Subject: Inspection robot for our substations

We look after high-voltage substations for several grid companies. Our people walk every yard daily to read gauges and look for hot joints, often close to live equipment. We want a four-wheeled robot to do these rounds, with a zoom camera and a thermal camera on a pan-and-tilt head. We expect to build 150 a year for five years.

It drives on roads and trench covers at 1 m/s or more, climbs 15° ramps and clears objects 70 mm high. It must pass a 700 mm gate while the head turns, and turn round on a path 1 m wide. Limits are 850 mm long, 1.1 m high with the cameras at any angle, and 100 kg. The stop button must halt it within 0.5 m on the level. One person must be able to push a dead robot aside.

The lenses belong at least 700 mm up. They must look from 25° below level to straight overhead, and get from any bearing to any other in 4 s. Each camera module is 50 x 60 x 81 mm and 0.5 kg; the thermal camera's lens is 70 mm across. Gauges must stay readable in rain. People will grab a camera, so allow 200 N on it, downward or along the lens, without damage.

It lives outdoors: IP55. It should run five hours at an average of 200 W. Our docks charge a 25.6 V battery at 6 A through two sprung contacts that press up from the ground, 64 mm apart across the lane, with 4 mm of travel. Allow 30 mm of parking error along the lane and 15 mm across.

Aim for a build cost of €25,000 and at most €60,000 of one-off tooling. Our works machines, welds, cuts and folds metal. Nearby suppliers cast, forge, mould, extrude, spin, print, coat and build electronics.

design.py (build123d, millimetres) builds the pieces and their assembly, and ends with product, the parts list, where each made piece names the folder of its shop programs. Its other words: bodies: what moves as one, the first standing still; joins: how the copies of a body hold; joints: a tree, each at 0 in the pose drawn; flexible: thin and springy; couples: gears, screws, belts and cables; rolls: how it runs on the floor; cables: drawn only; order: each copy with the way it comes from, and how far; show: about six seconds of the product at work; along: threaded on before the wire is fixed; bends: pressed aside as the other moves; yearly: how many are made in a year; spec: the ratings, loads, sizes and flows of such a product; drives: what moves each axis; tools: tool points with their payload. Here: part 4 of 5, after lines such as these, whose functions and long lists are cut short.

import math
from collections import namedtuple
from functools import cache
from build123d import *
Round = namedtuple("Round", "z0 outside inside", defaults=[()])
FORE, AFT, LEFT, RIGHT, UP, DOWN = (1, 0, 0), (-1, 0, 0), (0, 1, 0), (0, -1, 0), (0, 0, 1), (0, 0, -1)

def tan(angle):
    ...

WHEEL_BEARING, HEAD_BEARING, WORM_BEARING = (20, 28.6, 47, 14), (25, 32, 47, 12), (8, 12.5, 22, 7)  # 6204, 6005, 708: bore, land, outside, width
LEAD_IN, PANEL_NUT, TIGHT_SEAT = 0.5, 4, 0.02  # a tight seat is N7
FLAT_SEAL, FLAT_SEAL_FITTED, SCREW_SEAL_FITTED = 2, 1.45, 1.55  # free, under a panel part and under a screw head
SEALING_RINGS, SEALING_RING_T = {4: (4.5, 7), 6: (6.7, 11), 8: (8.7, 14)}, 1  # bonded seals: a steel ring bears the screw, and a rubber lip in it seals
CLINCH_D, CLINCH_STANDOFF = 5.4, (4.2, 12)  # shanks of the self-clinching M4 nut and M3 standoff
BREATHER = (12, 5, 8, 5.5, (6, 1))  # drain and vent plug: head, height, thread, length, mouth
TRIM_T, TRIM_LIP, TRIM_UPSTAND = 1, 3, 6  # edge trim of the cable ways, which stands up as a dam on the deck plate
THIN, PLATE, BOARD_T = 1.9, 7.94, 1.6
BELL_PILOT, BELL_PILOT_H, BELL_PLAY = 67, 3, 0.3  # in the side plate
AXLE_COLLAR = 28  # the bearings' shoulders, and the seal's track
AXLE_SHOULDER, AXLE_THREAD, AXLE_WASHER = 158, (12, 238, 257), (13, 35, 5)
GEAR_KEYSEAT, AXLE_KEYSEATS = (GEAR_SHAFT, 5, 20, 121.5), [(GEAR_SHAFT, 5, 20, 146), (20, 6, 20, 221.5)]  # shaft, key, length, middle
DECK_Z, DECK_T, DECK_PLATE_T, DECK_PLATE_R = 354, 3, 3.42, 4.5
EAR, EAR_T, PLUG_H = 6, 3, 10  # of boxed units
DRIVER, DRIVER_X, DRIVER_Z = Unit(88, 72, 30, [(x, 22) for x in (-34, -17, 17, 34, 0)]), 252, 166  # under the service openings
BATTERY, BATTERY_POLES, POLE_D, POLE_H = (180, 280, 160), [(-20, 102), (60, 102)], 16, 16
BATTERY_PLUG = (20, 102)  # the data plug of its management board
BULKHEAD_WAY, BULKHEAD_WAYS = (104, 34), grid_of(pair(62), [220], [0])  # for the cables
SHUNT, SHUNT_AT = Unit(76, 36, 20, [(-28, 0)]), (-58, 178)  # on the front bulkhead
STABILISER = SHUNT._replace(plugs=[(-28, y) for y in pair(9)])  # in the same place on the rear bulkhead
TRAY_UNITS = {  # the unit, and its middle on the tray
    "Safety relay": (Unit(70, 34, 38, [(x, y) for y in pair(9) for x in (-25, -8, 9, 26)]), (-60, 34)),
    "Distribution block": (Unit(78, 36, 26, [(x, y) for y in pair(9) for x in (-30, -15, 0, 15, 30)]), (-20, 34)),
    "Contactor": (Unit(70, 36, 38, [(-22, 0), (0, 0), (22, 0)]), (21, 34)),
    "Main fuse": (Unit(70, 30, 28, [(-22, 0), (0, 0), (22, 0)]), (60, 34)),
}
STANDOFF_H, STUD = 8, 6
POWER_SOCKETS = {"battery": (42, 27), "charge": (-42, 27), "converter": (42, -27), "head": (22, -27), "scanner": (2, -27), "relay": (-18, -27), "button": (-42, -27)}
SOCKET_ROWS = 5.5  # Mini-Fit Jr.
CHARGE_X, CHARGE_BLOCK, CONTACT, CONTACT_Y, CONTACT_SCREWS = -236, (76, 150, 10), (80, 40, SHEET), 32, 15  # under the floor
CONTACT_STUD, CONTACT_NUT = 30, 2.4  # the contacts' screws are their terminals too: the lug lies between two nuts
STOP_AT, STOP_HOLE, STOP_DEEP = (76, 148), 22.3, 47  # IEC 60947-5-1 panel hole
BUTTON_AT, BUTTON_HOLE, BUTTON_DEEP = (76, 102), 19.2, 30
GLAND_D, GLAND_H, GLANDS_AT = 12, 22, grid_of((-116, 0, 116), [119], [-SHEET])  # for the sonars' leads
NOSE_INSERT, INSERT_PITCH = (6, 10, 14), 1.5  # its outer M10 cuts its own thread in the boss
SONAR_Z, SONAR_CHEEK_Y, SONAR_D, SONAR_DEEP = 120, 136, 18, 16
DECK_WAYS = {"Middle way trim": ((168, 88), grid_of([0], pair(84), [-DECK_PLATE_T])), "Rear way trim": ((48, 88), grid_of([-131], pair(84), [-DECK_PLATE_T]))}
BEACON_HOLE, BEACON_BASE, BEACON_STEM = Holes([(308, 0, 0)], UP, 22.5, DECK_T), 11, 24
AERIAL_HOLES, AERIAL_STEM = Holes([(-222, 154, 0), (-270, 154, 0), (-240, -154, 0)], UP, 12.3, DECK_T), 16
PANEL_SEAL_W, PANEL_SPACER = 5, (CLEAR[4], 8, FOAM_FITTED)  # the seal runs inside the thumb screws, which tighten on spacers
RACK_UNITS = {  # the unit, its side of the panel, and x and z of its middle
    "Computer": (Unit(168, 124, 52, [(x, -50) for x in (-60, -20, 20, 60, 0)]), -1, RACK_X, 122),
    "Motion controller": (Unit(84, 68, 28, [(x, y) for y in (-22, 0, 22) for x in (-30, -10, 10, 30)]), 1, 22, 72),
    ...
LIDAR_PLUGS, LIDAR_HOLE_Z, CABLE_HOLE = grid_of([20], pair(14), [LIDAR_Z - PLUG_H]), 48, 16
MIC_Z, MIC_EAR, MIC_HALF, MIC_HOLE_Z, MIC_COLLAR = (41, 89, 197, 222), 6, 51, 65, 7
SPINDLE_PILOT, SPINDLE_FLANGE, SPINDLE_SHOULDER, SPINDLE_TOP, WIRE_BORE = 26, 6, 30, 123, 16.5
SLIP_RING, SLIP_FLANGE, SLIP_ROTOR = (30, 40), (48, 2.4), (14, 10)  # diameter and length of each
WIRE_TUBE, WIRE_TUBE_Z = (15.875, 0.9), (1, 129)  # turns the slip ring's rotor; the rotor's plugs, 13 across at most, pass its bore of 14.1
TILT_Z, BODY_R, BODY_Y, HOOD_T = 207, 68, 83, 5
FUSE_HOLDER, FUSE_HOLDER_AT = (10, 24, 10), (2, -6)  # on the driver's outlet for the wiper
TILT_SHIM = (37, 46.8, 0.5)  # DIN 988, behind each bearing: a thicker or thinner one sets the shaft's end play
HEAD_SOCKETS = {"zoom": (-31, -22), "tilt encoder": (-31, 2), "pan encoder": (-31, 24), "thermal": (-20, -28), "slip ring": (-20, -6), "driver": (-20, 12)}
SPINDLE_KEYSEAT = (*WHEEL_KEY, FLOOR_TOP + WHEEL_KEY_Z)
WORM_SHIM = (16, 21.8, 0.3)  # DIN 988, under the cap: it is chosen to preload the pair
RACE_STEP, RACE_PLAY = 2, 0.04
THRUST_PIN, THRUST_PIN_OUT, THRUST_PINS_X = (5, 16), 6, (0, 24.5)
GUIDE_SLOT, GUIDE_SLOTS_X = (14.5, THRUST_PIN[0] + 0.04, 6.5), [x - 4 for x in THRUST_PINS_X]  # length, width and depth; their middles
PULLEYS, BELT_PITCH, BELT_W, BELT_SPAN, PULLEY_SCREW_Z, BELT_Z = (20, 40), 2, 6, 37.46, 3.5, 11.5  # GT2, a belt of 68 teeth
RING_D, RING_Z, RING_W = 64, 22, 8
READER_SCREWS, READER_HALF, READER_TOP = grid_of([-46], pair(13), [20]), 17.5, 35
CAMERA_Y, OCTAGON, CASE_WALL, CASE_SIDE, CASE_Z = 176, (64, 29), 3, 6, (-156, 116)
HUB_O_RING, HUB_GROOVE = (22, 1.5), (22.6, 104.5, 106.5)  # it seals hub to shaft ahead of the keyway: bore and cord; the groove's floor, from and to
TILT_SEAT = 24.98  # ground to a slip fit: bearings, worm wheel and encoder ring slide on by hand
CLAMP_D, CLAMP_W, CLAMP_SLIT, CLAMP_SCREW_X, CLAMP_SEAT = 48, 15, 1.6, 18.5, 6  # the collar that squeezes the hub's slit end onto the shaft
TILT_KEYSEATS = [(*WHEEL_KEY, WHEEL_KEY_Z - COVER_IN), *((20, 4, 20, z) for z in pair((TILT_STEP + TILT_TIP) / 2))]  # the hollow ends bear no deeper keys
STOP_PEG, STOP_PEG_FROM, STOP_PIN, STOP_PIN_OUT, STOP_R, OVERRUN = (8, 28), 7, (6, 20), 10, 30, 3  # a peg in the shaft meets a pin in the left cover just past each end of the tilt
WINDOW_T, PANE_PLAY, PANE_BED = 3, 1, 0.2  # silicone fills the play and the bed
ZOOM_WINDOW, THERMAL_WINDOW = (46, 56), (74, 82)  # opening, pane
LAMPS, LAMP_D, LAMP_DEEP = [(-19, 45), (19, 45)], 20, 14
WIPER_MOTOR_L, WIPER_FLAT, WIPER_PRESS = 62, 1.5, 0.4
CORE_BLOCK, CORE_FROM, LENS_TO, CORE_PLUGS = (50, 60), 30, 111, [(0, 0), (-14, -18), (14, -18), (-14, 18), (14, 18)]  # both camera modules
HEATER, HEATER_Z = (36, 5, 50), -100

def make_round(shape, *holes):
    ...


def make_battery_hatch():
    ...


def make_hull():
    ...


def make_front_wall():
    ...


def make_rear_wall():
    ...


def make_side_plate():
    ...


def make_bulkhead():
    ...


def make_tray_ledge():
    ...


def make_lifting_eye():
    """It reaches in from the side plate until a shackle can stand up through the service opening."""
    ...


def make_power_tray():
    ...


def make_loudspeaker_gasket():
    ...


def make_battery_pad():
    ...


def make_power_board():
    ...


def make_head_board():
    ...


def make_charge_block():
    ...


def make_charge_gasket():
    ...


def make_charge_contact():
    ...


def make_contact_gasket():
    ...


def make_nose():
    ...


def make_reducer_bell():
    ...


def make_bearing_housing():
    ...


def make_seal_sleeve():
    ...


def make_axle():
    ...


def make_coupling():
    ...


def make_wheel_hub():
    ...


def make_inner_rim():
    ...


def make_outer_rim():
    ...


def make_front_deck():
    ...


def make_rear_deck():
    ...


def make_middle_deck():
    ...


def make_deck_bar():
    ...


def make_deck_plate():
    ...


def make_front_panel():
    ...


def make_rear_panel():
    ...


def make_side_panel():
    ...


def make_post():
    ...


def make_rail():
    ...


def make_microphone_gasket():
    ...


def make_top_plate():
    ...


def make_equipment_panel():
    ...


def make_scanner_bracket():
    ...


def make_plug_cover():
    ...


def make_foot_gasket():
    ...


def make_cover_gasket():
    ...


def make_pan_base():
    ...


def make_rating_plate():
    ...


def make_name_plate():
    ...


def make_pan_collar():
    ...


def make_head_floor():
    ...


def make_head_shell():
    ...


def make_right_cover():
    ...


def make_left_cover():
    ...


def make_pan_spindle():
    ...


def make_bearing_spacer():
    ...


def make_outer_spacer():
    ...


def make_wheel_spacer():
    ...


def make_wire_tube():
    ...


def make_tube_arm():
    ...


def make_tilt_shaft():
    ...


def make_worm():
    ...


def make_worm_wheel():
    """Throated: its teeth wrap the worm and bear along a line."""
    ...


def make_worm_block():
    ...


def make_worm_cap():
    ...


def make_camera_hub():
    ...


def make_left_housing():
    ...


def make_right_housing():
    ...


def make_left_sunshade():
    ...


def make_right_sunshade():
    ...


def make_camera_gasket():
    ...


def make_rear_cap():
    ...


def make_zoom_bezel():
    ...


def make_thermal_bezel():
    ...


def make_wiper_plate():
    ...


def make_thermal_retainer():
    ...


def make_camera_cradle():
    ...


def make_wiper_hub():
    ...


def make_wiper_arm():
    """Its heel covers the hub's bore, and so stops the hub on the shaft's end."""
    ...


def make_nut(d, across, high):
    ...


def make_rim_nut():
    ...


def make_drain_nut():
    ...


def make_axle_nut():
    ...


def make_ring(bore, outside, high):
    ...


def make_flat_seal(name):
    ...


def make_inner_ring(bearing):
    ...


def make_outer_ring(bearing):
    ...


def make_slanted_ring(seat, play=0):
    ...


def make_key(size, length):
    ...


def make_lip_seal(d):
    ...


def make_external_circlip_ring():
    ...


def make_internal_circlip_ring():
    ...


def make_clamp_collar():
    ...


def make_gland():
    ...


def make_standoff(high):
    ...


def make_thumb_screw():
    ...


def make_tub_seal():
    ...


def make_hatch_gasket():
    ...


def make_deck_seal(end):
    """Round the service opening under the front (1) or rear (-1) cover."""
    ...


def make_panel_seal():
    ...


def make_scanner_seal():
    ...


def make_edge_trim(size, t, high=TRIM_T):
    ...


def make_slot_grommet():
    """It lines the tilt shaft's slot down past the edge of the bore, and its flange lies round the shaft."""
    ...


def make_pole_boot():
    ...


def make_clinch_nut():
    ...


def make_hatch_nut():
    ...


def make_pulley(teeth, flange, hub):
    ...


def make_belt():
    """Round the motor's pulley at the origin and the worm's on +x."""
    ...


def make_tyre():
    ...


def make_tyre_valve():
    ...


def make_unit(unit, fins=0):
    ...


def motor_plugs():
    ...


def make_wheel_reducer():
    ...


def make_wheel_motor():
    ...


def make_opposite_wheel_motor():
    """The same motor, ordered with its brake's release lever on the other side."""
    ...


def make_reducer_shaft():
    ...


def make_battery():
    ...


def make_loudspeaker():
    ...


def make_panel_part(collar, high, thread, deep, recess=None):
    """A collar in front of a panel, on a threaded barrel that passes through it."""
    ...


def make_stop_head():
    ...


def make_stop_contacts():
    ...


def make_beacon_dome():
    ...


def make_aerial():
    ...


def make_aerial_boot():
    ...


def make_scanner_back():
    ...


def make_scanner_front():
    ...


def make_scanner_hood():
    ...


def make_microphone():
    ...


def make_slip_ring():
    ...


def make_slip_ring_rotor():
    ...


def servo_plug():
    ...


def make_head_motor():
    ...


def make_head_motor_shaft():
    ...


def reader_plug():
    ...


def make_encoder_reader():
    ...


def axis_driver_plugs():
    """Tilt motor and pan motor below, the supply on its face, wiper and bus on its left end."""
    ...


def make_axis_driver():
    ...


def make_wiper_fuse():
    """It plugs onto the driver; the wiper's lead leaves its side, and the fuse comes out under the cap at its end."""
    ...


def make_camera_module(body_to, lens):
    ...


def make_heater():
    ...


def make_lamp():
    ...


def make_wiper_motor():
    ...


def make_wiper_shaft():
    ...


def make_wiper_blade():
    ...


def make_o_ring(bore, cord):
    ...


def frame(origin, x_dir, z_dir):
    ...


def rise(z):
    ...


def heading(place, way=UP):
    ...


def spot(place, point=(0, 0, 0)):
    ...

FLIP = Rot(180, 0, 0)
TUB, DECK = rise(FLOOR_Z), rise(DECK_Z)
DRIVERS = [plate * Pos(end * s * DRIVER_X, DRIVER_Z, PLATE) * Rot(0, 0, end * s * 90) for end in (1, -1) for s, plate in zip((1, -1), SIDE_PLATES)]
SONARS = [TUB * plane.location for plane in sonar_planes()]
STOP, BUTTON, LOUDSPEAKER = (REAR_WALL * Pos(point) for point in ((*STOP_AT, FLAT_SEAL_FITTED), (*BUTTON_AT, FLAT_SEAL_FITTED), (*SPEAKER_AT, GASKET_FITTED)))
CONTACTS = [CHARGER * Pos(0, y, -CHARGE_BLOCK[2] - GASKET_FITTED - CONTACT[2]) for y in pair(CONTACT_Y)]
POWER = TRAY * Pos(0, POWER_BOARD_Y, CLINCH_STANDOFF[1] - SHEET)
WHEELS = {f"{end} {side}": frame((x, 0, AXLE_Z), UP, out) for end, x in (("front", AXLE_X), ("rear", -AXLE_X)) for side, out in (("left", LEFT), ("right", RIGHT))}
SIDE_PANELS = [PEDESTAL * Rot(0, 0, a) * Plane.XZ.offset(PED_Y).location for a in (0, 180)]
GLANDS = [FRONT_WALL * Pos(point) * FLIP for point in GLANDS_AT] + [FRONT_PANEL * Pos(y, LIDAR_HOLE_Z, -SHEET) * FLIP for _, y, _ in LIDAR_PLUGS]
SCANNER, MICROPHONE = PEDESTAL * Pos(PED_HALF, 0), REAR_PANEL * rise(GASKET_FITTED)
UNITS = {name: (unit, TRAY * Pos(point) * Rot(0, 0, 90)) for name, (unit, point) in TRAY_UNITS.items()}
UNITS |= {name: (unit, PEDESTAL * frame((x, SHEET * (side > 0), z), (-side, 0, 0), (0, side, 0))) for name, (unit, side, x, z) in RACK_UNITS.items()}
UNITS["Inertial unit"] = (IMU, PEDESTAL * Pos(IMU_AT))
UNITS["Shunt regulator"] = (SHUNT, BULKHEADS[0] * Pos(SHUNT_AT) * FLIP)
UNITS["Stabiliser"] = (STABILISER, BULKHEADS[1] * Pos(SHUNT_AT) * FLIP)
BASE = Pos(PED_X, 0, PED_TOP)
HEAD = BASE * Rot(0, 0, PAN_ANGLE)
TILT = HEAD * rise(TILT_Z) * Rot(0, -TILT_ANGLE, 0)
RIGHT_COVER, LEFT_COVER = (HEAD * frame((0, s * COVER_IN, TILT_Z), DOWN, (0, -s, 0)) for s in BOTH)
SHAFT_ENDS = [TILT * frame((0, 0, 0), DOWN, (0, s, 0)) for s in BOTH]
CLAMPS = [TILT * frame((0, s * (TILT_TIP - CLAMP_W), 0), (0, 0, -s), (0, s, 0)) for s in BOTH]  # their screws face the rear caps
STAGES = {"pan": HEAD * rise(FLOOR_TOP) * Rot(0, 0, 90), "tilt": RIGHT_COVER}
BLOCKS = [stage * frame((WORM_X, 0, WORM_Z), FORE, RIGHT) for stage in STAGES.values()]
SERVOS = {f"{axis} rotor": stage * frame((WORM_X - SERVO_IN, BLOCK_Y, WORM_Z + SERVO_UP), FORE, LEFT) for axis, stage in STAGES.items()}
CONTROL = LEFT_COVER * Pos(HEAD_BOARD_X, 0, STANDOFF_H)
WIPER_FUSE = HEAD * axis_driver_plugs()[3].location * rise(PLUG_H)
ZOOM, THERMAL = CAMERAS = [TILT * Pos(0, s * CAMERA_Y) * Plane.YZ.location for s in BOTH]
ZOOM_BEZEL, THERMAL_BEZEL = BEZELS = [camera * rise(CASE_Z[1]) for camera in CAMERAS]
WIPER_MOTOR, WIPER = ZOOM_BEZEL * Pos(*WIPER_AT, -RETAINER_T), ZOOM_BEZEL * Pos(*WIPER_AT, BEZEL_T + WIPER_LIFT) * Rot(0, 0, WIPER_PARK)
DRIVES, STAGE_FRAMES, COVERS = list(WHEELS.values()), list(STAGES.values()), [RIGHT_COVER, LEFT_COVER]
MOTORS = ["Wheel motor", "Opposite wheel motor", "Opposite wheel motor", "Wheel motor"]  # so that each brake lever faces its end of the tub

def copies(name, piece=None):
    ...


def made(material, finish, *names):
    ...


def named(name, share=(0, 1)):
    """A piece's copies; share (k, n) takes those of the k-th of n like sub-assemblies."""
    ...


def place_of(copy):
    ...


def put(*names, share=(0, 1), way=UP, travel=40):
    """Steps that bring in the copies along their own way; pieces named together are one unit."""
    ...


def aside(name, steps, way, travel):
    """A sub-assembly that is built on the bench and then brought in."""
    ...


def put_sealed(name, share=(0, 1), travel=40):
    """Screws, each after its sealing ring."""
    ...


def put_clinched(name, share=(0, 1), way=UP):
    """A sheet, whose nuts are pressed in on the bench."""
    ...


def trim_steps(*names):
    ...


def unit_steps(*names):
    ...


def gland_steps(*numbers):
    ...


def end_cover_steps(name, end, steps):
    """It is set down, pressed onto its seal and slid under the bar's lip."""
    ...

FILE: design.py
def drive_steps(k):
    wheel, one, out = list(WHEELS)[k], (k, 4), heading(DRIVES[k])
    rings = "Axle bearing inner ring", "Axle bearing outer ring"
    unit = {"put": [*named("Wheel reducer", one), *named(MOTORS[k], (k // 2, 2)), *named("Reducer shaft", one)]}
    gear_motor = [unit, *put("Reducer key", share=one), *put("Coupling", share=one),
                  *put("Coupling set screw", share=one), *put("Reducer bell", share=one, travel=60), *put("Reducer screw", share=one, travel=70)]
    axle = [*put("Axle", share=one), *put(*rings, share=(2 * k, 8), way=DOWN, travel=50), *put(*rings, share=(2 * k + 1, 8), travel=80), *put("Axle key", share=one)]
    cartridge = [*put("Bearing housing", share=one), *aside(f"{wheel} axle", axle, heading(DRIVES[k], DOWN), 110), *put("Housing circlip", share=one, way=DOWN),
                 *put("Axle seal", share=one, travel=60), *put("Seal sleeve", share=one, travel=60)]
    lowered = [{"group": f"{wheel} gear motor", "steps": gear_motor}, {"put": [f"@{wheel} gear motor"], "path": [heading(DRIVES[k], (0, 0, -BELL_PILOT_H - 1)), (0, 0, 260)]}]
    return [*lowered, *put("Bell screw", share=one), *aside(f"{wheel} cartridge", cartridge, out, 60), *put_sealed("Housing screw", one, 50)]

def wheel_steps(k):
    """The rim screws alone hold the halves against the air's 3.6 kN. Their heads face inboard and their nuts can't turn, so only the wheel bolts undo from outside."""
    one, out = (k, 4), heading(DRIVES[k])
    valve = put("Tyre valve", share=one, way=AFT, travel=15)  # hooked through its hole from the tube's side
    wheel = [*put("Outer rim", share=one), *valve, *put("Rim nut", share=one), *put("Tyre", share=one, way=DOWN, travel=90), *put("Inner rim", share=one, travel=60), *put("Rim screw", share=one, travel=60)]
    return [*put("Hub key", share=one, travel=15), *put("Wheel hub", share=one, travel=60), *put("Axle washer", share=one), *put("Axle nut", share=one),
            *aside(f"{list(WHEELS)[k]} wheel", wheel, out, 90), *put("Wheel bolt", share=one, travel=60)]


def stage_steps(k):
    axis, one, stage = list(STAGES)[k], (k, 2), STAGE_FRAMES[k]
    worm = [*put("Worm", share=one), *put("Worm bearing inner ring", "Worm bearing outer ring", share=one)]
    # The endless belt can't pass the flanges: it is laid round both loose pulleys, and the three slide onto the shafts together while the motor is loose.
    pulleys = [*put("Worm pulley", share=one), *put("Motor pulley", share=one), {"put": named("Belt", one), "in_place": "wound"}]
    drive = [*put("Worm block", share=one), *aside(f"{axis} worm with bearings", worm, heading(BLOCKS[k]), 100), *put("Worm shim", share=one), *put("Worm cap", share=one),
             *put("Worm cap screw", share=one), *put("Head motor", "Head motor shaft", share=one, way=DOWN), *put("Head motor screw", share=one),
             *aside(f"{axis} pulleys with belt", pulleys, heading(stage, LEFT), 40), *put("Worm pulley set screw", share=one, travel=8), *put("Motor pulley set screw", share=one, travel=8)]
    # The block is set down on its pins and slid into mesh. While the tilt's mesh is set, the shaft's free end runs in a steady on the cover.
    meshed = [{"group": f"{axis} drive", "steps": drive}, {"put": [f"@{axis} drive"], "path": [heading(stage, (GUIDE_SLOT[0] - THRUST_PIN[0] - 1, 0, 0)), heading(stage, (0, 0, 8)), heading(stage, (100, 0, 0))]}]
    return [*put("Thrust pin", share=one), *meshed, *put("Mesh screw", share=one), *put("Block screw", share=one), *put("Reader standoff", share=one), *put("Encoder reader", share=one)]


def camera_steps(k):
    side, kind, module, pane = (("Right", "Zoom", "Zoom camera", "Glass window"), ("Left", "Thermal", "Thermal imager", "Germanium window"))[k]
    one, ahead, back = (k, 2), heading(ZOOM), heading(ZOOM, DOWN)
    front = [*put(f"{kind} bezel"), *put(pane, way=(UP, DOWN)[k])]
    if kind == "Zoom":
        motor = [*put("Wiper plate"), *put("Wiper motor", "Wiper shaft", way=DOWN), *put("Wiper motor screw")]
        front += [*put("Fill lamp", way=DOWN), *put("Wiper O-ring", way=DOWN), *aside("wiper drive", motor, back, 40), *put("Retainer screw", share=one),
                  *aside("wiper", [*put("Wiper hub"), *put("Wiper arm"), *put("Wiper arm screw"), *put("Wiper blade", way=DOWN)], ahead, 30), *put("Wiper set screw")]
    else:
        front += [*put("Thermal retainer", way=DOWN), *put("Retainer screw", share=one)]
    cradle = [*put_clinched("Camera cradle", one), *put(module, way=LEFT), *put("Module screw", share=one)]
    collar = {"put": named("Clamp collar", one), "path": [heading(CLAMPS[k], (0, 0, CLAMP_W + 2)), heading(ZOOM, (0, 0, -190))]}
    camera = [*put(f"{side} housing"), *put("Camera hub", share=one, way=DOWN), *put("Camera hub screw", share=one), collar, *put("Heater", share=one, way=DOWN, travel=100),
              *aside(f"{kind} module", cradle, ahead, 190), *put_sealed("Cradle screw", one), *put_sealed("Drain screw", one), *put("Camera gasket", share=(2 * k, 4)),
              *aside(f"{kind} front", front, ahead, 90), *put("Bezel screw", share=one),
              *put("Sunshade standoff", share=one), *put(f"{side} sunshade", way=LEFT, travel=100), *put("Sunshade screw", share=one)]
    # The clamp is tightened and the leads are plugged through the open tail.
    return [*put("Hub O-ring", share=one), *put("Camera key", share=one, travel=15), *aside(f"{kind} camera unit", camera, heading(SHAFT_ENDS[k]), 40),
            *put("Clamp screw", share=one, travel=190), *put("Camera gasket", share=(2 * k + 1, 4)), *put("Rear cap", share=one), *put("Rear cap screw", share=one)]


def cover_steps(k):
    one = (k, 2)
    return [*put(("Right cover", "Left cover")[k]), *put("Cover gasket", share=one), *put("Tilt seal", share=one, way=DOWN), *put("Tilt shim", share=one),
            *put("Tilt bearing inner ring", "Tilt bearing outer ring", share=one)]


def head_steps():
    first, second = (0, 2), (1, 2)
    rings = "Pan bearing inner ring", "Pan bearing outer ring"
    capsule = [*put("Slip ring", "Slip ring rotor"), *put("Wire tube")]
    foot = [*put("Pan base"), *put("Rating plate"), *put("Rating plate screw"), *put("Pan spindle", travel=60), *put("Spindle screw", travel=60),
            *aside("slip ring", capsule, DOWN, 140), *put("Slip ring screw")]
    shaft = [*put("Tilt shaft"), *put("Stop peg"), *put("Slot grommet", way=FORE), *put("Encoder ring", share=second, way=DOWN, travel=100), *put("Worm wheel key", share=second),
             *put("Worm wheel", share=second, way=DOWN, travel=90), *put("Worm wheel set screw", share=second)]
    shell = [*put("Head shell"), *put("Head driver", way=LEFT, travel=130), *put("Name plate"), *put("Head driver screw"), *put("Wiper fuse", travel=50), *put_sealed("Purge screw")]
    return [
        *put("Foot gasket"), *aside("pan foot", foot, UP, 60), *put_sealed("Head bolt", travel=130),
        *aside("collar", [*put("Pan collar"), *put("Pan seal", way=DOWN)], UP, 120),
        *put(*rings, share=first, travel=100), *put("Bearing spacer", travel=100), *put("Outer spacer", travel=100), *put(*rings, share=second, travel=100),
        *put("Head floor", travel=60), *put("Floor screw"), *put("Wheel spacer", travel=60), *put("Worm wheel key", share=first),
        *put("Worm wheel", share=first), *put("Worm wheel set screw", share=first), *put("Encoder ring", share=first), *put("Spindle circlip"), *stage_steps(0),
        *put("Tube arm", travel=60), *put("Reader screw", share=first),
        *aside("shell", shell, UP, 120), *put("Shell screw"),
        *aside("tilt unit", [*cover_steps(0), *put("Vent plug"), *aside("tilt shaft", shaft, heading(RIGHT_COVER), 60), *stage_steps(1), *put("Reader screw", share=second)], heading(RIGHT_COVER, DOWN), 230),
        *aside("left side", [*cover_steps(1), *put("Stop pin"), *put("Board standoff"), *put("Head board"), *put("Board screw", share=second)], heading(LEFT_COVER, DOWN), 70),
        *put_sealed("Cover screw"), *camera_steps(0), *camera_steps(1),
    ]


def robot_steps():
    ledges = [{"put": [ledge], "from": heading(place_of(ledge), LEFT), "travel": 20} for ledge in named("Tray ledge")]
    plates = [*put("Bulkhead", share=(0, 2)), *ledges[:2], *put("Side plate", share=(0, 2), way=DOWN),
              *aside("rear bulkhead", [*put("Bulkhead", share=(1, 2)), *ledges[2:]], RIGHT, 20), *put("Side plate", share=(1, 2), way=DOWN), *put("Lifting eye", way=FORE)]
    nose = [*put("Nose"), *put("Nose insert", way=DOWN), *put("Sonar", "Sonar transducer"), *put("Sonar nut", travel=18)]
    contacts = [step for k in range(2) for step in aside(f"contact {k + 1}", [*put("Charge contact", share=(k, 2)), *put("Contact screw", share=(k, 2)), *put("Contact gasket", share=(k, 2))], DOWN, 40)]
    charger = [*put("Charge block"), *contacts, *put("Contact nut", share=(0, 2)), *put("Charge gasket")]
    tray = [*put("Power tray"), *put("Tray standoff", way=DOWN), *put("Battery pad"), *unit_steps(*TRAY_UNITS), *put("Power board"), *put("Board screw", share=(0, 2))]
    battery = [*put("Battery hatch"), *put("Hatch gasket"), *put("Hatch drain"), *put("Battery")]
    lid = [*put_clinched("Deck plate"), *put("Tub seal", way=DOWN), *put("Deck bar"), *put("Deck bar screw"), *put("Front deck seal"), *put("Rear deck seal"), *trim_steps(*DECK_WAYS),
           *put("Post"), *put("Post screw"), *put("Rail", share=(0, 2), travel=270), *put("Equipment panel"), *put("Equipment panel screw"), *unit_steps("Inertial unit", *RACK_UNITS)]
    scanner = [*put("Scanner back", "Scanner front", "Scanner hood"), *put("Scanner seal", way=DOWN), *put_clinched("Front panel", way=DOWN), *put_clinched("Scanner bracket", way=AFT),
               *put("Scanner screw"), *put("Bracket screw"), *gland_steps(3, 4), *put("Plug cover", way=DOWN, travel=100), *put("Plug cover screw")]
    back = [*put_clinched("Rear panel"), *put("Microphone gasket"), *put("Microphone"), *put("Microphone screw")]
    doors = [step for k, place in enumerate(SIDE_PANELS)
             for step in aside(f"door {k + 1}", [*put("Side panel", share=(k, 2)), *put("Panel seal", share=(k, 2), way=DOWN), *put("Panel spacer", share=(k, 2))], heading(place), 40)]
    return [
        *put("Hull"), *put("Hatch nut"), *aside("frame", plates, UP, 260), *put("Front wall", travel=60), *put("Rear wall", travel=60),
        *gland_steps(0, 1, 2), *aside("nose", nose, FORE, 110), *put_sealed("Nose screw", travel=60), *put("Loudspeaker gasket"), *put("Loudspeaker"), *put("Loudspeaker screw", travel=60),
        *put("Stop button seal", way=DOWN), *put("Stop button", "Stop button head"), *put("Stop button nut"), *put("Stop button contacts", way=DOWN), *put("Power button seal", way=DOWN), *put("Power button"), *put("Power button nut"),
        *aside("charger", charger, DOWN, 30), *put("Charge block screw", travel=20), *put("Contact nut", share=(1, 2)), *put("Drain"), *put("Drain nut"), *unit_steps("Shunt regulator", "Stabiliser"),
        *(step for k in range(4) for step in drive_steps(k)), *put("Wheel driver", travel=30), *put("Driver screw", travel=50),
        *aside("power unit", tray, UP, 130), *put("Tray screw", travel=16), *aside("battery", battery, DOWN, 200), *put("Hatch screw", travel=20),
        *put("Pole boot", travel=90), *trim_steps("Bulkhead trim"),
        *(step for k in range(4) for step in wheel_steps(k)),
        *aside("lid", lid, UP, 60), *put("Deck plate screw"),
        *end_cover_steps("front cover", 1, [*put("Front deck"), *put("Beacon seal", way=DOWN), *put("Beacon", "Beacon dome"), *put("Beacon nut")]),
        *end_cover_steps("rear cover", -1, [*put("Rear deck"), *put("Aerial seal", way=DOWN), *put("Aerial", "Aerial boot"), *put("Aerial nut")]),
        *put("Middle deck", travel=310), *put("Deck screw seal", way=DOWN), *put("Deck screw"),
        *aside("scanner", scanner, UP, 280), *aside("back", back, UP, 280), *put("Panel screw", travel=20),
        *aside("roof", [*put("Top plate"), *put("Rail", share=(1, 2), way=DOWN)], UP, 40), *put("Top screw"), *head_steps(), *doors, *put("Thumb screw"),
    ]


def hinge(name, parent, place, way=UP, body=None, **more):
    return {"name": name, "type": "hinge", "on": parent, "moves": body or name, "at": spot(place), "axis": heading(place, way), **more}


# ================================================================ leads
VOLTS = 25.6
BEND = 3.3  # radius, in diameters
HEATER_PORT = Pos(0, CASE_WALL - OCTAGON[0] + HEATER[1] / 2, HEATER_Z + HEATER[2] / 2)
FUSE_PORT = WIPER_FUSE * Pos(FUSE_HOLDER_AT) * frame((FUSE_HOLDER[0] / 2, -FUSE_HOLDER[1] / 4, FUSE_HOLDER[2] / 2), UP, FORE)
RED, BLACK, GREY, GREEN, ORANGE, YELLOW = (f"{colour} rubber" for colour in ("red", "black", "grey", "green", "orange", "yellow"))
TILT_LEADS = {"zoom": (2.2, 33), "thermal": (-2.2, 19), "wiper": (-2.2, 13.5)}  # where each enters the tilt shaft's slot


def port(name, k):
    """The top of a unit's k-th plug."""
    unit, place = UNITS[name]
    return place * Pos(*unit.plugs[k], unit.high + PLUG_H)


def driver_port(wheel, k):
    return DRIVERS[wheel] * Pos(*DRIVER.plugs[k], DRIVER.high + PLUG_H)


def plug_top(place, plane):
    return place * plane.location * rise(PLUG_H)


def motor_port(wheel, k):
    return plug_top(DRIVES[wheel], motor_plugs()[k])


def pole(k):
    return TUB * Pos(*BATTERY_POLES[k], BATTERY[2] + POLE_H)


def power_port(name, pin=0):
    return POWER * Pos(*POWER_SOCKETS[name], BOARD_T) * Pos(0, pin * SOCKET_ROWS / 2)


def head_port(name):
    return CONTROL * Pos(*HEAD_SOCKETS[name], BOARD_T)


def tail(place, deep, at=(0, 0)):
    """The back of a part that reaches so deep behind its place."""
    return place * Pos(at[0], at[1], -deep) * FLIP


def camera_port(camera, k):
    return tail(camera, PLUG_H - CORE_FROM, CORE_PLUGS[k])


def via(place, *points):
    return [spot(place, point) for point in points]


def along(place, *heights):
    return via(place, *[(0, 0, z) for z in heights])


def run(d, body, *corners):
    """A cable's points from corner to corner, with a round bend at each."""
    corners = [Vector(corner) for corner in corners]
    ways = [(b - a).normalized() for a, b in zip(corners, corners[1:])]
    points = [(corners[0], ways[0])]
    for corner, before, after in zip(corners[1:], ways, ways[1:]):
        setback = BEND * d * tan(before.get_angle(after) / 2)
        points += [(corner - before * setback, before), (corner + after * setback, after)]
    points.append((corners[-1], ways[-1]))
    kept = [point for point, ahead in zip(points[1:], points[2:]) if min((point[0] - other[0]).length for other in (points[0], ahead)) > 0.5]
    return [[body, tuple(point), tuple(way)] for point, way in (points[0], *kept, points[-1])]


def wire(d, finish, start, leave, corners, enter, end, body="chassis", place=Pos(), before=()):
    """A lead on one body. It leaves one port and enters the other straight for so many millimetres; before: its corners beyond a wall."""
    first = [*before, *along(start, leave)] if before else along(start, 0, leave)
    return {"d": d, "finish": finish, "through": run(d, body, *first, *via(place, *corners), *along(end, enter, 0))}


def sonar_tail(k):
    return along(tail(SONARS[k], SONAR_DEEP), 0, 4) + along(GLANDS[k], -12)


def scanner_tail(k):
    return via(SCANNER, LIDAR_PLUGS[k], (*LIDAR_PLUGS[k][:2], LIDAR_HOLE_Z))


def rotor_lead(x):
    """Where one of the rotor's leads leaves the wire tube."""
    return HEAD * Pos(x, 0, WIRE_TUBE_Z[1])


def rotor_tail(x):
    return via(HEAD, (x, 0, SLIP_ROTOR[1]))


def through_shaft(name, d, *beyond):
    """The end of a loose turn round the tilt shaft, which takes up the tilt, and the way through the shaft's slot and bore."""
    x, y = TILT_LEADS[name]
    side = -1 if name == "wiper" else 1
    return run(d, "cameras", *via(TILT, (38 * side, y, -10), (28 * side, y, -36), (x, y, -36), (x, y, 0)), *beyond)


def camera_lead(name, leave, loop, enter, side, d=3.5):
    x, y = TILT_LEADS[name]
    still = run(d, "head", *along(head_port(name), 0, leave), *via(HEAD, *loop), *via(HEAD * rise(TILT_Z), (-42, y, 8 - enter), (-42, y, 20), (-22, y, 33)))
    return {"d": d, "finish": GREY, "through": still + through_shaft(name, d, spot(TILT, (x, side * CAMERA_Y, 0)), spot(camera_port(CAMERAS[side > 0], 0)))}


def wiper_lead(d=3):
    x, y = TILT_LEADS["wiper"]
    still = run(d, "head", *along(FUSE_PORT, 0, 18), *via(HEAD * rise(TILT_Z), (50, y, 10), (24, y, 42), (-8, y, 42), (-22, y, 33)))
    beyond = [*via(ZOOM, (28, 0, x), (28, -42, 12), (28, -46, 32)), *along(tail(WIPER_MOTOR, WIPER_MOTOR_L), 6, 0)]
    return {"d": d, "finish": BLACK, "through": still + through_shaft("wiper", d, *beyond)}


LEADS = [
    # Drive rail, with its shunt regulator and the head's branch
    wire(6, RED, pole(1), 51, [], 22, port("Main fuse", 1)),
    wire(6, RED, port("Main fuse", 0), 32, [], 22, port("Contactor", 2)),
    wire(6, RED, port("Contactor", 0), 22, [], 34, port("Distribution block", 5)),
    wire(6, BLACK, pole(0), 55, [], 27, port("Distribution block", 3)),
    wire(6, BLACK, port("Distribution block", 4), 24, [(144, 83, 314)], 18, driver_port(0, 3)),
    wire(6, BLACK, port("Distribution block", 0), 21, [(158, -78, 314)], 13, driver_port(1, 0)),
    wire(6, BLACK, port("Distribution block", 9), 22, [(-76, 71, 328)], 19, driver_port(2, 0)),
    wire(6, BLACK, port("Distribution block", 6), 22, [(-74, -58, 328)], 17, driver_port(3, 3)),
    wire(6, BLACK, port("Distribution block", 2), 21, [(91, 69, 318), (139, 67, 313)], 44, port("Shunt regulator", 0)),
    wire(6, BLACK, port("Distribution block", 8), 23, [(-24, 53, 437), (-26, 55, 538)], 14, tail(BASE, SLIP_RING[1], (-8, 7))),
    # Wheel motors with their brakes, and their encoders
    wire(7, ORANGE, driver_port(0, 0), 23, [], 23, motor_port(0, 0)),
    wire(7, ORANGE, driver_port(1, 3), 23, [], 23, motor_port(1, 0)),
    wire(7, ORANGE, driver_port(2, 3), 23, [], 23, motor_port(2, 0)),
    wire(7, ORANGE, driver_port(3, 0), 23, [], 23, motor_port(3, 0)),
    wire(5, GREEN, driver_port(0, 1), 16, [], 16, motor_port(0, 1)),
    wire(5, GREEN, driver_port(1, 2), 16, [], 16, motor_port(1, 1)),
    wire(5, GREEN, driver_port(2, 2), 16, [], 16, motor_port(2, 1)),
    wire(5, GREEN, driver_port(3, 1), 16, [], 16, motor_port(3, 1)),
    # System rail and charging
    wire(4, RED, port("Main fuse", 2), 12, [(54, 44, 324)], 24, power_port("battery", 1)),
    wire(4, BLACK, port("Distribution block", 1), 17, [], 32, power_port("battery", -1)),
    wire(4, RED, CONTACTS[0] * Pos(CONTACT_SCREWS, 0, CONTACT_STUD), 50, [(-181, -70, 226), (-135, -71, 264), (-119, -63, 309)], 24, power_port("charge", 1)),
    wire(4, BLACK, CONTACTS[1] * Pos(CONTACT_SCREWS, 0, CONTACT_STUD), 27, [(-185, 74, 201), (-132, 65, 237), (-102, -23, 309)], 17, power_port("charge", -1)),
    wire(4, BLACK, tail(BUTTON, BUTTON_DEEP), 6, [(-184, -84, 272), (-100, -93, 308)], 20, power_port("button")),
    wire(5, BLACK, power_port("converter"), 23, [(-47, 53, 326)], 18, port("Converter", 1)),
    wire(4, BLACK, power_port("head"), 14, [(-14, -54, 540)], 11, tail(BASE, SLIP_RING[1], (0, -8))),
    wire(5, BLACK, GLANDS[3], 86, [], 77, power_port("scanner"), before=scanner_tail(0)),
    # Stop circuit
    wire(5, BLACK, tail(STOP, STOP_DEEP, (5, 0)), 89, [(-76, -48, 335)], 19, port("Safety relay", 4)),
    wire(4, BLACK, power_port("relay"), 39, [(-144, -103, 301)], 12, port("Stabiliser", 1)),
    wire(4, BLACK, port("Stabiliser", 0), 10, [(-146, -69, 307)], 16, port("Safety relay", 0)),
    wire(4, BLACK, port("Safety relay", 2), 16, [], 16, port("Contactor", 1)),
    wire(4, GREY, port("Safety relay", 6), 5, [(-46, 55, 361)], 16, port("Motion controller", 3)),
    wire(4, YELLOW, port("Safety relay", 3), 16, [(42, 88, 342), (198, 102, 280)], 11, driver_port(0, 4)),
    wire(4, YELLOW, port("Safety relay", 1), 17, [(-1, -18, 339), (176, -84, 292)], 9, driver_port(1, 4)),
    wire(4, YELLOW, port("Safety relay", 7), 13, [(-137, 68, 329)], 10, driver_port(2, 4)),
    wire(4, YELLOW, port("Safety relay", 5), 18, [(-104, -50, 307)], 14, driver_port(3, 4)),
    # 12 V
    wire(4, BLACK, port("Converter", 2), 15, [(-145, 59, 421), (-144, -76, 421)], 16, port("Computer", 0)),
    wire(4, BLACK, port("Converter", 0), 16, [], 15, port("Motion controller", 7)),
    wire(4, BLACK, port("Converter", 3), 16, [], 16, port("Network switch", 3)),
    wire(4, BLACK, port("Converter", 4), 16, [], 17, port("Radio", 3)),
    # Ethernet
    wire(4, GREEN, port("Network switch", 4), 15, [(25, 55, 557), (21, -62, 556)], 17, port("Computer", 3)),
    wire(4, GREEN, port("Network switch", 1), 15, [], 16, port("Motion controller", 10)),
    wire(4, GREEN, port("Network switch", 7), 16, [], 15, port("Radio", 4)),
    wire(4, GREEN, port("Network switch", 5), 15, [(-7, 55, 548)], 12, tail(BASE, SLIP_RING[1], (8, 7))),
    wire(4, GREEN, port("Network switch", 6), 20, [(-19, 51, 551)], 12, tail(BASE, SLIP_RING[1], (0, 9))),
    wire(5, GREEN, GLANDS[4], 28, [(36, 59, 475)], 11, port("Network switch", 0), before=scanner_tail(1)),
    # CAN, sensors and sound
    wire(4, GREY, driver_port(0, 2), 14, [(49, 76, 340)], 12, port("Motion controller", 0)),
    wire(4, GREY, driver_port(1, 1), 7, [(203, -21, 284), (183, 0, 324), (60, 44, 337)], 15, port("Motion controller", 1)),
    wire(4, GREY, driver_port(2, 1), 14, [(-65, 80, 328)], 14, port("Motion controller", 11)),
    wire(4, GREY, driver_port(3, 2), 12, [(-79, -68, 333), (-39, 68, 344)], 11, port("Motion controller", 6)),
    wire(4, GREY, GLANDS[0], 29, [(107, -64, 304), (65, 52, 332)], 16, port("Motion controller", 4), before=sonar_tail(0)),
    wire(4, GREY, GLANDS[1], 29, [(239, 5, 321), (75, 51, 335)], 15, port("Motion controller", 8), before=sonar_tail(1)),
    wire(4, GREY, GLANDS[2], 74, [(93, 96, 327)], 10, port("Motion controller", 9), before=sonar_tail(2)),
    wire(4, GREY, tail(DECK * rise(FLAT_SEAL_FITTED), BEACON_STEM, BEACON_HOLE.points[0]), 13, [(241, 52, 320), (58, 58, 336)], 14, port("Motion controller", 5)),
    wire(3, GREY, port("Inertial unit", 0), 10, [(63, -5, 399), (51, 50, 403)], 13, port("Motion controller", 2)),
    wire(4, GREY, TUB * Pos(*BATTERY_PLUG, BATTERY[2] + PLUG_H), 61, [(13, -44, 341)], 27, port("Computer", 4)),
    wire(4, BLACK, tail(LOUDSPEAKER, PLUG_H), 13, [(-259, -62, 278)], 16, port("Computer", 2)),
    wire(4, BLACK, tail(MICROPHONE, PLUG_H, (0, MIC_HOLE_Z)), 13, [(-124, -75, 414)], 16, port("Computer", 1)),
    # Aerials
    wire(3, BLACK, tail(DECK * rise(FLAT_SEAL_FITTED), AERIAL_STEM, AERIAL_HOLES.points[0]), 12, [(-132, 124, 328)], 26, port("Radio", 0)),
    wire(3, BLACK, tail(DECK * rise(FLAT_SEAL_FITTED), AERIAL_STEM, AERIAL_HOLES.points[1]), 13, [(-139, 111, 341)], 18, port("Radio", 1)),
    wire(3, BLACK, tail(DECK * rise(FLAT_SEAL_FITTED), AERIAL_STEM, AERIAL_HOLES.points[2]), 13, [(-150, 49, 341)], 12, port("Radio", 2)),
    # Head
    wire(6, BLACK, rotor_lead(3.2), 28, [], 6, plug_top(HEAD, axis_driver_plugs()[2]), "head", HEAD, before=rotor_tail(3.2)),
    wire(5, BLACK, rotor_lead(-3.2), 13, [(-34, -32, 137), (-55, 7, 169), (-22, 32, 172)], 24, head_port("slip ring"), "head", HEAD, before=rotor_tail(-3.2)),
    wire(4, ORANGE, plug_top(HEAD, axis_driver_plugs()[1]), 13, [(34, -16, 114)], 21, plug_top(SERVOS["pan rotor"], servo_plug()), "head", HEAD),
    wire(4, ORANGE, plug_top(HEAD, axis_driver_plugs()[0]), 12, [(45, -52, 114), (39, -52, 213)], 13, plug_top(SERVOS["tilt rotor"], servo_plug()), "head", HEAD),
    wire(4, BLACK, head_port("driver"), 23, [(23, 48, 198), (35, 50, 222), (48, 67, 196)], 19, plug_top(HEAD, axis_driver_plugs()[4]), "head", HEAD),
    wire(3, GREEN, plug_top(STAGES["pan"], reader_plug()), 31, [(-60, 64, 169)], 33, head_port("pan encoder"), "head", HEAD),
    wire(3, GREEN, plug_top(STAGES["tilt"], reader_plug()), 13, [(-62, 85, 206)], 40, head_port("tilt encoder"), "head", HEAD),
    # Cameras
    camera_lead("zoom", 68, [(-49, -9, 177), (-46, 30, 184)], 15, -1),
    camera_lead("thermal", 80, [(-60, -3, 167), (-57, 29, 169)], 14, 1),
    wiper_lead(),
    wire(2.5, BLACK, tail(ZOOM_BEZEL, LAMP_DEEP, LAMPS[0]), 93, [], 11, camera_port(ZOOM, 3), "cameras", ZOOM),
    wire(2.5, BLACK, tail(ZOOM_BEZEL, LAMP_DEEP, LAMPS[1]), 93, [], 11, camera_port(ZOOM, 4), "cameras", ZOOM),
    wire(2.5, BLACK, ZOOM * HEATER_PORT, 4, [], 4, camera_port(ZOOM, 1), "cameras", ZOOM),
    wire(2.5, BLACK, THERMAL * HEATER_PORT, 4, [], 4, camera_port(THERMAL, 1), "cameras", THERMAL),
]

if __name__ == "__main__":
    assembly = Compound(children=[
        *copies("Hull", make_hull()),  # Hull
        *copies("Front wall", make_front_wall()),  # Front wall
        *copies("Rear wall", make_rear_wall()),  # Rear wall
        *copies("Side plate", make_side_plate()),  # Side plate
        *copies("Bulkhead", make_bulkhead()),  # Bulkhead
        *copies("Tray ledge", make_tray_ledge()),  # Tray ledge
        *copies("Lifting eye", make_lifting_eye()),  # Lifting eye
        *copies("Bulkhead trim", make_edge_trim(BULKHEAD_WAY, PLATE)),  # Bulkhead trim
        *copies("Gland", make_gland()),  # Gland
        *copies("Gland nut", make_nut(GLAND_D, 18, 6)),  # Gland nut
        *copies("Nose", make_nose()),  # Nose
        *copies("Nose insert", make_ring(*NOSE_INSERT)),  # Nose insert
        *copies("Nose screw"),  # Nose screw
        *copies("Sonar", make_panel_part(27, 2.5, SONAR_D, SONAR_DEEP, (17, 2.5))),  # Sonar
        *copies("Sonar transducer", make_ring(0, 17, 2.5)),  # Sonar transducer
        *copies("Sonar nut", make_nut(SONAR_D, 22, PANEL_NUT)),  # Sonar nut
        *copies("Loudspeaker", make_loudspeaker()),  # Loudspeaker
        *copies("Loudspeaker gasket", make_loudspeaker_gasket()),  # Loudspeaker gasket
        *copies("Loudspeaker screw"),  # Loudspeaker screw
        *copies("Stop button seal", make_flat_seal("Stop button seal")),  # Stop button seal
        *copies("Stop button", make_panel_part(29.5, 11, 22, 13, (18, 6))),  # Stop button
        *copies("Stop button head", make_stop_head()),  # Stop button head
        *copies("Stop button nut", make_nut(22, 27, PANEL_NUT)),  # Stop button nut
        *copies("Stop button contacts", make_stop_contacts()),  # Stop button contacts
        *copies("Power button seal", make_flat_seal("Power button seal")),  # Power button seal
        *copies("Power button", make_panel_part(23, 2.5, 19, BUTTON_DEEP, (14, 0.5))),  # Power button
        *copies("Power button nut", make_nut(19, 22, PANEL_NUT)),  # Power button nut
        *copies("Charge block", make_charge_block()),  # Charge block
        *copies("Charge gasket", make_charge_gasket()),  # Charge gasket
        *copies("Charge block screw"),  # Charge block screw
        *copies("Charge contact", make_charge_contact()),  # Charge contact
        *copies("Contact gasket", make_contact_gasket()),  # Contact gasket
        *copies("Contact screw"),  # Contact screw
        *copies("Contact nut", make_nut(3, 5.5, CONTACT_NUT)),  # Contact nut
        *copies("Wheel motor", make_wheel_motor()),  # Wheel motor
        *copies("Opposite wheel motor", make_opposite_wheel_motor()),  # Opposite wheel motor
        *copies("Wheel reducer", make_wheel_reducer()),  # Wheel reducer
        *copies("Reducer shaft", make_reducer_shaft()),  # Reducer shaft
        *copies("Reducer key", make_key(*GEAR_KEYSEAT[1:3])),  # Reducer key
        *copies("Coupling", make_coupling()),  # Coupling
        *copies("Coupling set screw"),  # Coupling set screw
        *copies("Reducer bell", make_reducer_bell()),  # Reducer bell
        *copies("Reducer screw"),  # Reducer screw
        *copies("Bell screw"),  # Bell screw
        *copies("Bearing housing", make_bearing_housing()),  # Bearing housing
        *copies("Housing screw"),  # Housing screw
        *copies("Axle", make_axle()),  # Axle
        *copies("Axle bearing inner ring", make_inner_ring(WHEEL_BEARING)),  # Axle bearing inner ring
        *copies("Axle bearing outer ring", make_outer_ring(WHEEL_BEARING)),  # Axle bearing outer ring
        *copies("Housing circlip", make_internal_circlip_ring()),  # Housing circlip
        *copies("Axle seal", make_lip_seal(AXLE_COLLAR)),  # Axle seal
        *copies("Seal sleeve", make_seal_sleeve()),  # Seal sleeve
        *copies("Axle key", make_key(*AXLE_KEYSEATS[0][1:3])),  # Axle key
        *copies("Hub key", make_key(*AXLE_KEYSEATS[1][1:3])),  # Hub key
        *copies("Wheel hub", make_wheel_hub()),  # Wheel hub
        *copies("Axle washer", make_ring(*AXLE_WASHER)),  # Axle washer
        *copies("Axle nut", make_axle_nut()),  # Axle nut
        *copies("Inner rim", make_inner_rim()),  # Inner rim
        *copies("Outer rim", make_outer_rim()),  # Outer rim
        *copies("Rim nut", make_rim_nut()),  # Rim nut
        *copies("Rim screw"),  # Rim screw
        *copies("Tyre valve", make_tyre_valve()),  # Tyre valve
        *copies("Tyre", make_tyre()),  # Tyre
        *copies("Wheel bolt"),  # Wheel bolt
        *copies("Wheel driver", make_unit(DRIVER, fins=9)),  # Wheel driver
        *copies("Driver screw"),  # Driver screw
        *copies("Battery", make_battery()),  # Battery
        *copies("Battery hatch", make_battery_hatch()),  # Battery hatch
        *copies("Hatch gasket", make_hatch_gasket()),  # Hatch gasket
        *copies("Hatch drain", make_panel_part(*BREATHER)),  # Hatch drain
        *copies("Hatch nut", make_hatch_nut()),  # Hatch nut
        *copies("Hatch screw"),  # Hatch screw
        *copies("Drain", make_panel_part(19, 6, GLAND_D, 10, (8, 3))),  # Drain
        *copies("Drain nut", make_drain_nut()),  # Drain nut
        *copies("Pole boot", make_pole_boot()),  # Pole boot
        *copies("Battery pad", make_battery_pad()),  # Battery pad
        *copies("Power tray", make_power_tray()),  # Power tray
        *copies("Tray screw"),  # Tray screw
        *copies("Safety relay", make_unit(UNITS["Safety relay"][0])),  # Safety relay
        *copies("Distribution block", make_unit(UNITS["Distribution block"][0])),  # Distribution block
        *copies("Contactor", make_unit(UNITS["Contactor"][0])),  # Contactor
        *copies("Main fuse", make_unit(UNITS["Main fuse"][0])),  # Main fuse
        *copies("Computer", make_unit(UNITS["Computer"][0], fins=19)),  # Computer
        *copies("Motion controller", make_unit(UNITS["Motion controller"][0])),  # Motion controller
        *copies("Network switch", make_unit(UNITS["Network switch"][0])),  # Network switch
        *copies("Converter", make_unit(UNITS["Converter"][0])),  # Converter
        *copies("Radio", make_unit(UNITS["Radio"][0])),  # Radio
        *copies("Inertial unit", make_unit(UNITS["Inertial unit"][0])),  # Inertial unit
        *copies("Shunt regulator", make_unit(SHUNT)),  # Shunt regulator
        *copies("Stabiliser", make_unit(STABILISER)),  # Stabiliser
        *copies("Unit screw"),  # Unit screw
        *copies("Power board", make_power_board()),  # Power board
        *copies("Tray standoff", make_ring(3, *CLINCH_STANDOFF)),  # Tray standoff
        *copies("Board standoff", make_standoff(STANDOFF_H)),  # Board standoff
        *copies("Board screw"),  # Board screw
        *copies("Deck plate", make_deck_plate()),  # Deck plate
        *copies("Tub seal", make_tub_seal()),  # Tub seal
        *copies("Middle way trim", make_edge_trim(DECK_WAYS["Middle way trim"][0], DECK_PLATE_T, TRIM_UPSTAND)),  # Middle way trim
        *copies("Rear way trim", make_edge_trim(DECK_WAYS["Rear way trim"][0], DECK_PLATE_T, TRIM_UPSTAND)),  # Rear way trim
        *copies("Front deck seal", make_deck_seal(1)),  # Front deck seal
        *copies("Rear deck seal", make_deck_seal(-1)),  # Rear deck seal
        *copies("Deck bar", make_deck_bar()),  # Deck bar
        *copies("Deck bar screw"),  # Deck bar screw
        *copies("Clinch nut", make_clinch_nut()),  # Clinch nut
        *copies("Deck plate screw"),  # Deck plate screw
        *copies("Front deck", make_front_deck()),  # Front deck
        *copies("Middle deck", make_middle_deck()),  # Middle deck
        *copies("Rear deck", make_rear_deck()),  # Rear deck
        *copies("Deck screw seal", make_flat_seal("Deck screw seal")),  # Deck screw seal
        *copies("Deck screw"),  # Deck screw
        *copies("Beacon seal", make_flat_seal("Beacon seal")),  # Beacon seal
        *copies("Beacon", make_panel_part(49, BEACON_BASE, 22, BEACON_STEM)),  # Beacon
        *copies("Beacon dome", make_beacon_dome()),  # Beacon dome
        *copies("Beacon nut", make_nut(22, 27, PANEL_NUT)),  # Beacon nut
        *copies("Aerial seal", make_flat_seal("Aerial seal")),  # Aerial seal
        *copies("Aerial", make_aerial()),  # Aerial
        *copies("Aerial boot", make_aerial_boot()),  # Aerial boot
        *copies("Aerial nut", make_nut(12, 15, PANEL_NUT)),  # Aerial nut
        *copies("Post", make_post()),  # Post
        *copies("Rail", make_rail()),  # Rail
        *copies("Post screw"),  # Post screw
        *copies("Equipment panel", make_equipment_panel()),  # Equipment panel
        *copies("Equipment panel screw"),  # Equipment panel screw
        *copies("Front panel", make_front_panel()),  # Front panel
        *copies("Rear panel", make_rear_panel()),  # Rear panel
        *copies("Panel screw"),  # Panel screw
        *copies("Side panel", make_side_panel()),  # Side panel
        *copies("Panel seal", make_panel_seal()),  # Panel seal
        *copies("Panel spacer", make_ring(*PANEL_SPACER)),  # Panel spacer
        *copies("Thumb screw", make_thumb_screw()),  # Thumb screw
        *copies("Top plate", make_top_plate()),  # Top plate
        *copies("Top screw"),  # Top screw
        *copies("Scanner back", make_scanner_back()),  # Scanner back
        *copies("Scanner front", make_scanner_front()),  # Scanner front
        *copies("Scanner hood", make_scanner_hood()),  # Scanner hood
        *copies("Scanner seal", make_scanner_seal()),  # Scanner seal
        *copies("Scanner bracket", make_scanner_bracket()),  # Scanner bracket

        *copies("Scanner screw"),  # Scanner screw
        *copies("Bracket screw"),  # Bracket screw
        *copies("Plug cover", make_plug_cover()),  # Plug cover
        *copies("Plug cover screw"),  # Plug cover screw
        *copies("Microphone", make_microphone()),  # Microphone
        *copies("Microphone gasket", make_microphone_gasket()),  # Microphone gasket
        *copies("Microphone screw"),  # Microphone screw
        *copies("Pan base", make_pan_base()),  # Pan base
        *copies("Rating plate", make_rating_plate()),  # Rating plate
        *copies("Rating plate screw"),  # Rating plate screw
        *copies("Foot gasket", make_foot_gasket()),  # Foot gasket
        *copies("Head bolt"),  # Head bolt
        *copies("Pan spindle", make_pan_spindle()),  # Pan spindle
        *copies("Spindle screw"),  # Spindle screw
        *copies("Slip ring", make_slip_ring()),  # Slip ring
        *copies("Slip ring rotor", make_slip_ring_rotor()),  # Slip ring rotor
        *copies("Slip ring screw"),  # Slip ring screw
        *copies("Pan collar", make_pan_collar()),  # Pan collar
        *copies("Pan seal", make_lip_seal(SPINDLE_SHOULDER)),  # Pan seal
        *copies("Pan bearing inner ring", make_inner_ring(HEAD_BEARING)),  # Pan bearing inner ring
        *copies("Pan bearing outer ring", make_outer_ring(HEAD_BEARING)),  # Pan bearing outer ring
        *copies("Bearing spacer", make_bearing_spacer()),  # Bearing spacer
        *copies("Outer spacer", make_outer_spacer()),  # Outer spacer
        *copies("Wheel spacer", make_wheel_spacer()),  # Wheel spacer
        *copies("Head floor", make_head_floor()),  # Head floor
        *copies("Floor screw"),  # Floor screw
        *copies("Worm wheel", make_worm_wheel()),  # Worm wheel
        *copies("Worm wheel key", make_key(*SPINDLE_KEYSEAT[1:3])),  # Worm wheel key
        *copies("Worm wheel set screw"),  # Worm wheel set screw
        *copies("Encoder ring", make_ring(25, RING_D, RING_W)),  # Encoder ring
        *copies("Spindle circlip", make_external_circlip_ring()),  # Spindle circlip
        *copies("Encoder reader", make_encoder_reader()),  # Encoder reader
        *copies("Reader standoff", make_standoff(READER_SCREWS[0][2])),  # Reader standoff
        *copies("Reader screw"),  # Reader screw
        *copies("Wire tube", make_wire_tube()),  # Wire tube
        *copies("Tube arm", make_tube_arm()),  # Tube arm
        *copies("Worm", make_worm()),  # Worm
        *copies("Worm bearing inner ring", make_slanted_ring(WORM_BEARING[0])),  # Worm bearing inner ring
        *copies("Worm bearing outer ring", make_slanted_ring(WORM_BEARING[2], RACE_PLAY)),  # Worm bearing outer ring
        *copies("Worm shim", make_ring(*WORM_SHIM)),  # Worm shim
        *copies("Worm block", make_worm_block()),  # Worm block
        *copies("Worm cap", make_worm_cap()),  # Worm cap
        *copies("Worm cap screw"),  # Worm cap screw
        *copies("Mesh screw"),  # Mesh screw
        *copies("Block screw"),  # Block screw
        *copies("Thrust pin", make_round(Round(0, [THRUST_PIN]))),  # Thrust pin
        *copies("Head motor", make_head_motor()),  # Head motor
        *copies("Head motor shaft", make_head_motor_shaft()),  # Head motor shaft
        *copies("Head motor screw"),  # Head motor screw
        *copies("Motor pulley", make_pulley(PULLEYS[0], 16, 16)),  # Motor pulley
        *copies("Worm pulley", make_pulley(PULLEYS[1], 28, 18)),  # Worm pulley
        *copies("Motor pulley set screw"),  # Motor pulley set screw
        *copies("Worm pulley set screw"),  # Worm pulley set screw
        *copies("Belt", make_belt()),  # Belt
        *copies("Head shell", make_head_shell()),  # Head shell
        *copies("Shell screw"),  # Shell screw
        *copies("Purge screw"),  # Purge screw
        *copies("Head driver", make_axis_driver()),  # Head driver
        *copies("Name plate", make_name_plate()),  # Name plate
        *copies("Head driver screw"),  # Head driver screw
        *copies("Wiper fuse", make_wiper_fuse()),  # Wiper fuse
        *copies("Right cover", make_right_cover()),  # Right cover
        *copies("Vent plug", make_panel_part(*BREATHER)),  # Vent plug
        *copies("Left cover", make_left_cover()),  # Left cover
        *copies("Cover screw"),  # Cover screw
        *copies("Cover gasket", make_cover_gasket()),  # Cover gasket
        *copies("Tilt shim", make_ring(*TILT_SHIM)),  # Tilt shim
        *copies("Tilt seal", make_lip_seal(TILT_SEAT)),  # Tilt seal
        *copies("Tilt bearing inner ring", make_inner_ring(HEAD_BEARING)),  # Tilt bearing inner ring
        *copies("Tilt bearing outer ring", make_outer_ring(HEAD_BEARING)),  # Tilt bearing outer ring
        *copies("Head board", make_head_board()),  # Head board
        *copies("Tilt shaft", make_tilt_shaft()),  # Tilt shaft
        *copies("Slot grommet", make_slot_grommet()),  # Slot grommet
        *copies("Camera key", make_key(*TILT_KEYSEATS[1][1:3])),  # Camera key
        *copies("Camera hub", make_camera_hub()),  # Camera hub
        *copies("Camera hub screw"),  # Camera hub screw
        *copies("Hub O-ring", make_o_ring(HUB_GROOVE[0] - 0.3, HUB_O_RING[1])),  # Hub O-ring
        *copies("Clamp collar", make_clamp_collar()),  # Clamp collar
        *copies("Clamp screw"),  # Clamp screw
        *copies("Stop peg", make_round(Round(0, [STOP_PEG]))),  # Stop peg
        *copies("Stop pin", make_round(Round(0, [STOP_PIN]))),  # Stop pin
        *copies("Right housing", make_right_housing()),  # Right housing
        *copies("Left housing", make_left_housing()),  # Left housing
        *copies("Right sunshade", make_right_sunshade()),  # Right sunshade
        *copies("Left sunshade", make_left_sunshade()),  # Left sunshade
        *copies("Sunshade standoff", make_standoff(STANDOFF_H)),  # Sunshade standoff
        *copies("Sunshade screw"),  # Sunshade screw
        *copies("Camera gasket", make_camera_gasket()),  # Camera gasket
        *copies("Rear cap", make_rear_cap()),  # Rear cap
        *copies("Rear cap screw"),  # Rear cap screw
        *copies("Zoom bezel", make_zoom_bezel()),  # Zoom bezel
        *copies("Thermal bezel", make_thermal_bezel()),  # Thermal bezel
        *copies("Bezel screw"),  # Bezel screw
        *copies("Glass window", make_ring(0, ZOOM_WINDOW[1], WINDOW_T)),  # Glass window
        *copies("Germanium window", make_ring(0, THERMAL_WINDOW[1], WINDOW_T)),  # Germanium window
        *copies("Wiper plate", make_wiper_plate()),  # Wiper plate
        *copies("Thermal retainer", make_thermal_retainer()),  # Thermal retainer
        *copies("Retainer screw"),  # Retainer screw
        *copies("Camera cradle", make_camera_cradle()),  # Camera cradle
        *copies("Cradle screw"),  # Cradle screw
        *copies("Drain screw"),  # Drain screw
        *copies("Zoom camera", make_camera_module(100, 48)),  # Zoom camera
        *copies("Thermal imager", make_camera_module(86, 70)),  # Thermal imager
        *copies("Module screw"),  # Module screw
        *copies("Heater", make_heater()),  # Heater
        *copies("Fill lamp", make_lamp()),  # Fill lamp
        *copies("Wiper motor", make_wiper_motor()),  # Wiper motor
        *copies("Wiper motor screw"),  # Wiper motor screw
        *copies("Wiper O-ring", make_o_ring(4, 1.5)),  # Wiper O-ring
        *copies("Wiper shaft", make_wiper_shaft()),  # Wiper shaft
        *copies("Wiper hub", make_wiper_hub()),  # Wiper hub
        *copies("Wiper arm", make_wiper_arm()),  # Wiper arm
        *copies("Wiper arm screw"),  # Wiper arm screw
        *copies("Wiper blade", make_wiper_blade()),  # Wiper blade
        *copies("Wiper set screw"),  # Wiper set screw
        *copies("Sealing ring M4", make_ring(*SEALING_RINGS[4], SEALING_RING_T)),  # Sealing ring M4
        *copies("Sealing ring M6", make_ring(*SEALING_RINGS[6], SEALING_RING_T)),  # Sealing ring M6
        *copies("Sealing ring M8", make_ring(*SEALING_RINGS[8], SEALING_RING_T)),  # Sealing ring M8
    ])

WHITE, BLUE, IVORY = "#f1f1ec paint", "#2f56c8 paint", "#e4e5d8 paint"
GEAR_MOTOR = "servo gear motor 24 V 200 W 3000 rpm with encoder, spring brake 24 V 0.5 N m with a latching release lever to the left or right, and 40:1 right-angle planetary reducer"
HEAD_SERVO = "brushless servo motor 40 mm, 24 V 100 W, 0.32 N m at 5.5 A, with encoder"
WIPER_GEAR_MOTOR = "servo gear motor 22 mm with built-in RS-485 driver, absolute output encoder and long shaft, 24 V (18 to 32 V), 90 rpm, 0.25 N m"
ENCODER = "absolute magnetic ring encoder 64, bore 25, 18 bit"
LIDAR = "outdoor laser scanner, 190 degrees, 80 m, 24 V (19 to 30 V) 22 W"
SONAR = "ultrasonic range sensor M18, 12 V"
STOP_BUTTON = "emergency stop button 22 mm, 40 mm low head, twist release, 2 NC"
POWER_BUTTON = "panel push button 19 mm, latching, 24 V 3 A"
BEACON = "dome beacon 50 mm, LED 12 V 1 W"
AERIAL = "whip aerial 2.4 GHz with TNC bulkhead socket"
CAPSULE = "capsule slip ring 30 mm, 2 x 20 A, 2 x 3 A and two Ethernet channels"

product = {
    "name": "Four-wheel substation inspection robot",
    "yearly": 150,
    "pieces": {
        **made("aluminium 5052-H32", BLUE, "Hull", "Front wall", "Rear wall", "Side plate", "Bulkhead", "Tray ledge", "Lifting eye", "Battery hatch"),
        **made("aluminium 5052-H32", WHITE, "Front panel", "Rear panel", "Side panel"),
        **made("aluminium 5052-H32", IVORY, "Left sunshade", "Right sunshade", "Name plate"),
        **made("aluminium 5052-H32", "aluminium", "Deck plate", "Equipment panel", "Scanner bracket", "Tube arm", "Camera cradle", "Wiper plate", "Thermal retainer", "Rating plate", "Worm cap"),
        **made("aluminium 5052-H32", "grey paint", "Power tray"),
        **made("aluminium 6061-T6", WHITE, "Top plate"),
        **made("aluminium 6061-T6", IVORY, "Pan base", "Pan collar", "Head floor", "Right cover", "Left cover", "Zoom bezel", "Thermal bezel", "Rear cap"),
        **made("aluminium 6061-T6", "aluminium", "Post", "Rail", "Deck bar", "Reducer bell", "Bearing housing", "Bearing spacer", "Outer spacer", "Wheel spacer", "Wire tube", "Worm block", "Camera hub", "Wiper hub"),
        **made("stainless spring steel 301", "stainless steel", "Wiper arm"),
        **made("aluminium 6063-T6", IVORY, "Head shell", "Left housing", "Right housing"),
        **made("steel C45", "blackened steel", "Axle", "Coupling", "Pan spindle"),
        **made("steel C45", "#a39a5e zinc steel", "Wheel hub"),
        **made("steel DC01", WHITE, "Inner rim", "Outer rim"),
        **made("stainless steel 303", "stainless steel", "Seal sleeve", "Tilt shaft"),
        **made("alloy steel 42CrMo4", "steel", "Worm"),
        **made("copper", "tin", "Charge contact"),
        **made("acetal (POM)", "black plastic", "Charge block"),
        **made("ASA", "#f1f1ec plastic", "Front deck", "Middle deck", "Rear deck"),
        **made("ASA", "#ebe8de plastic", "Nose"),
        **made("PA12", "black paint", "Plug cover"),
        **made("rubber EPDM", "black rubber", "Loudspeaker gasket", "Charge gasket", "Contact gasket", "Microphone gasket", "Foot gasket", "Cover gasket"),
        **made("foam", "black rubber", "Battery pad", "Camera gasket"),  # soft closed-cell EPDM, self-adhesive
        **made("FR4", "green plastic", "Power board", "Head board"),
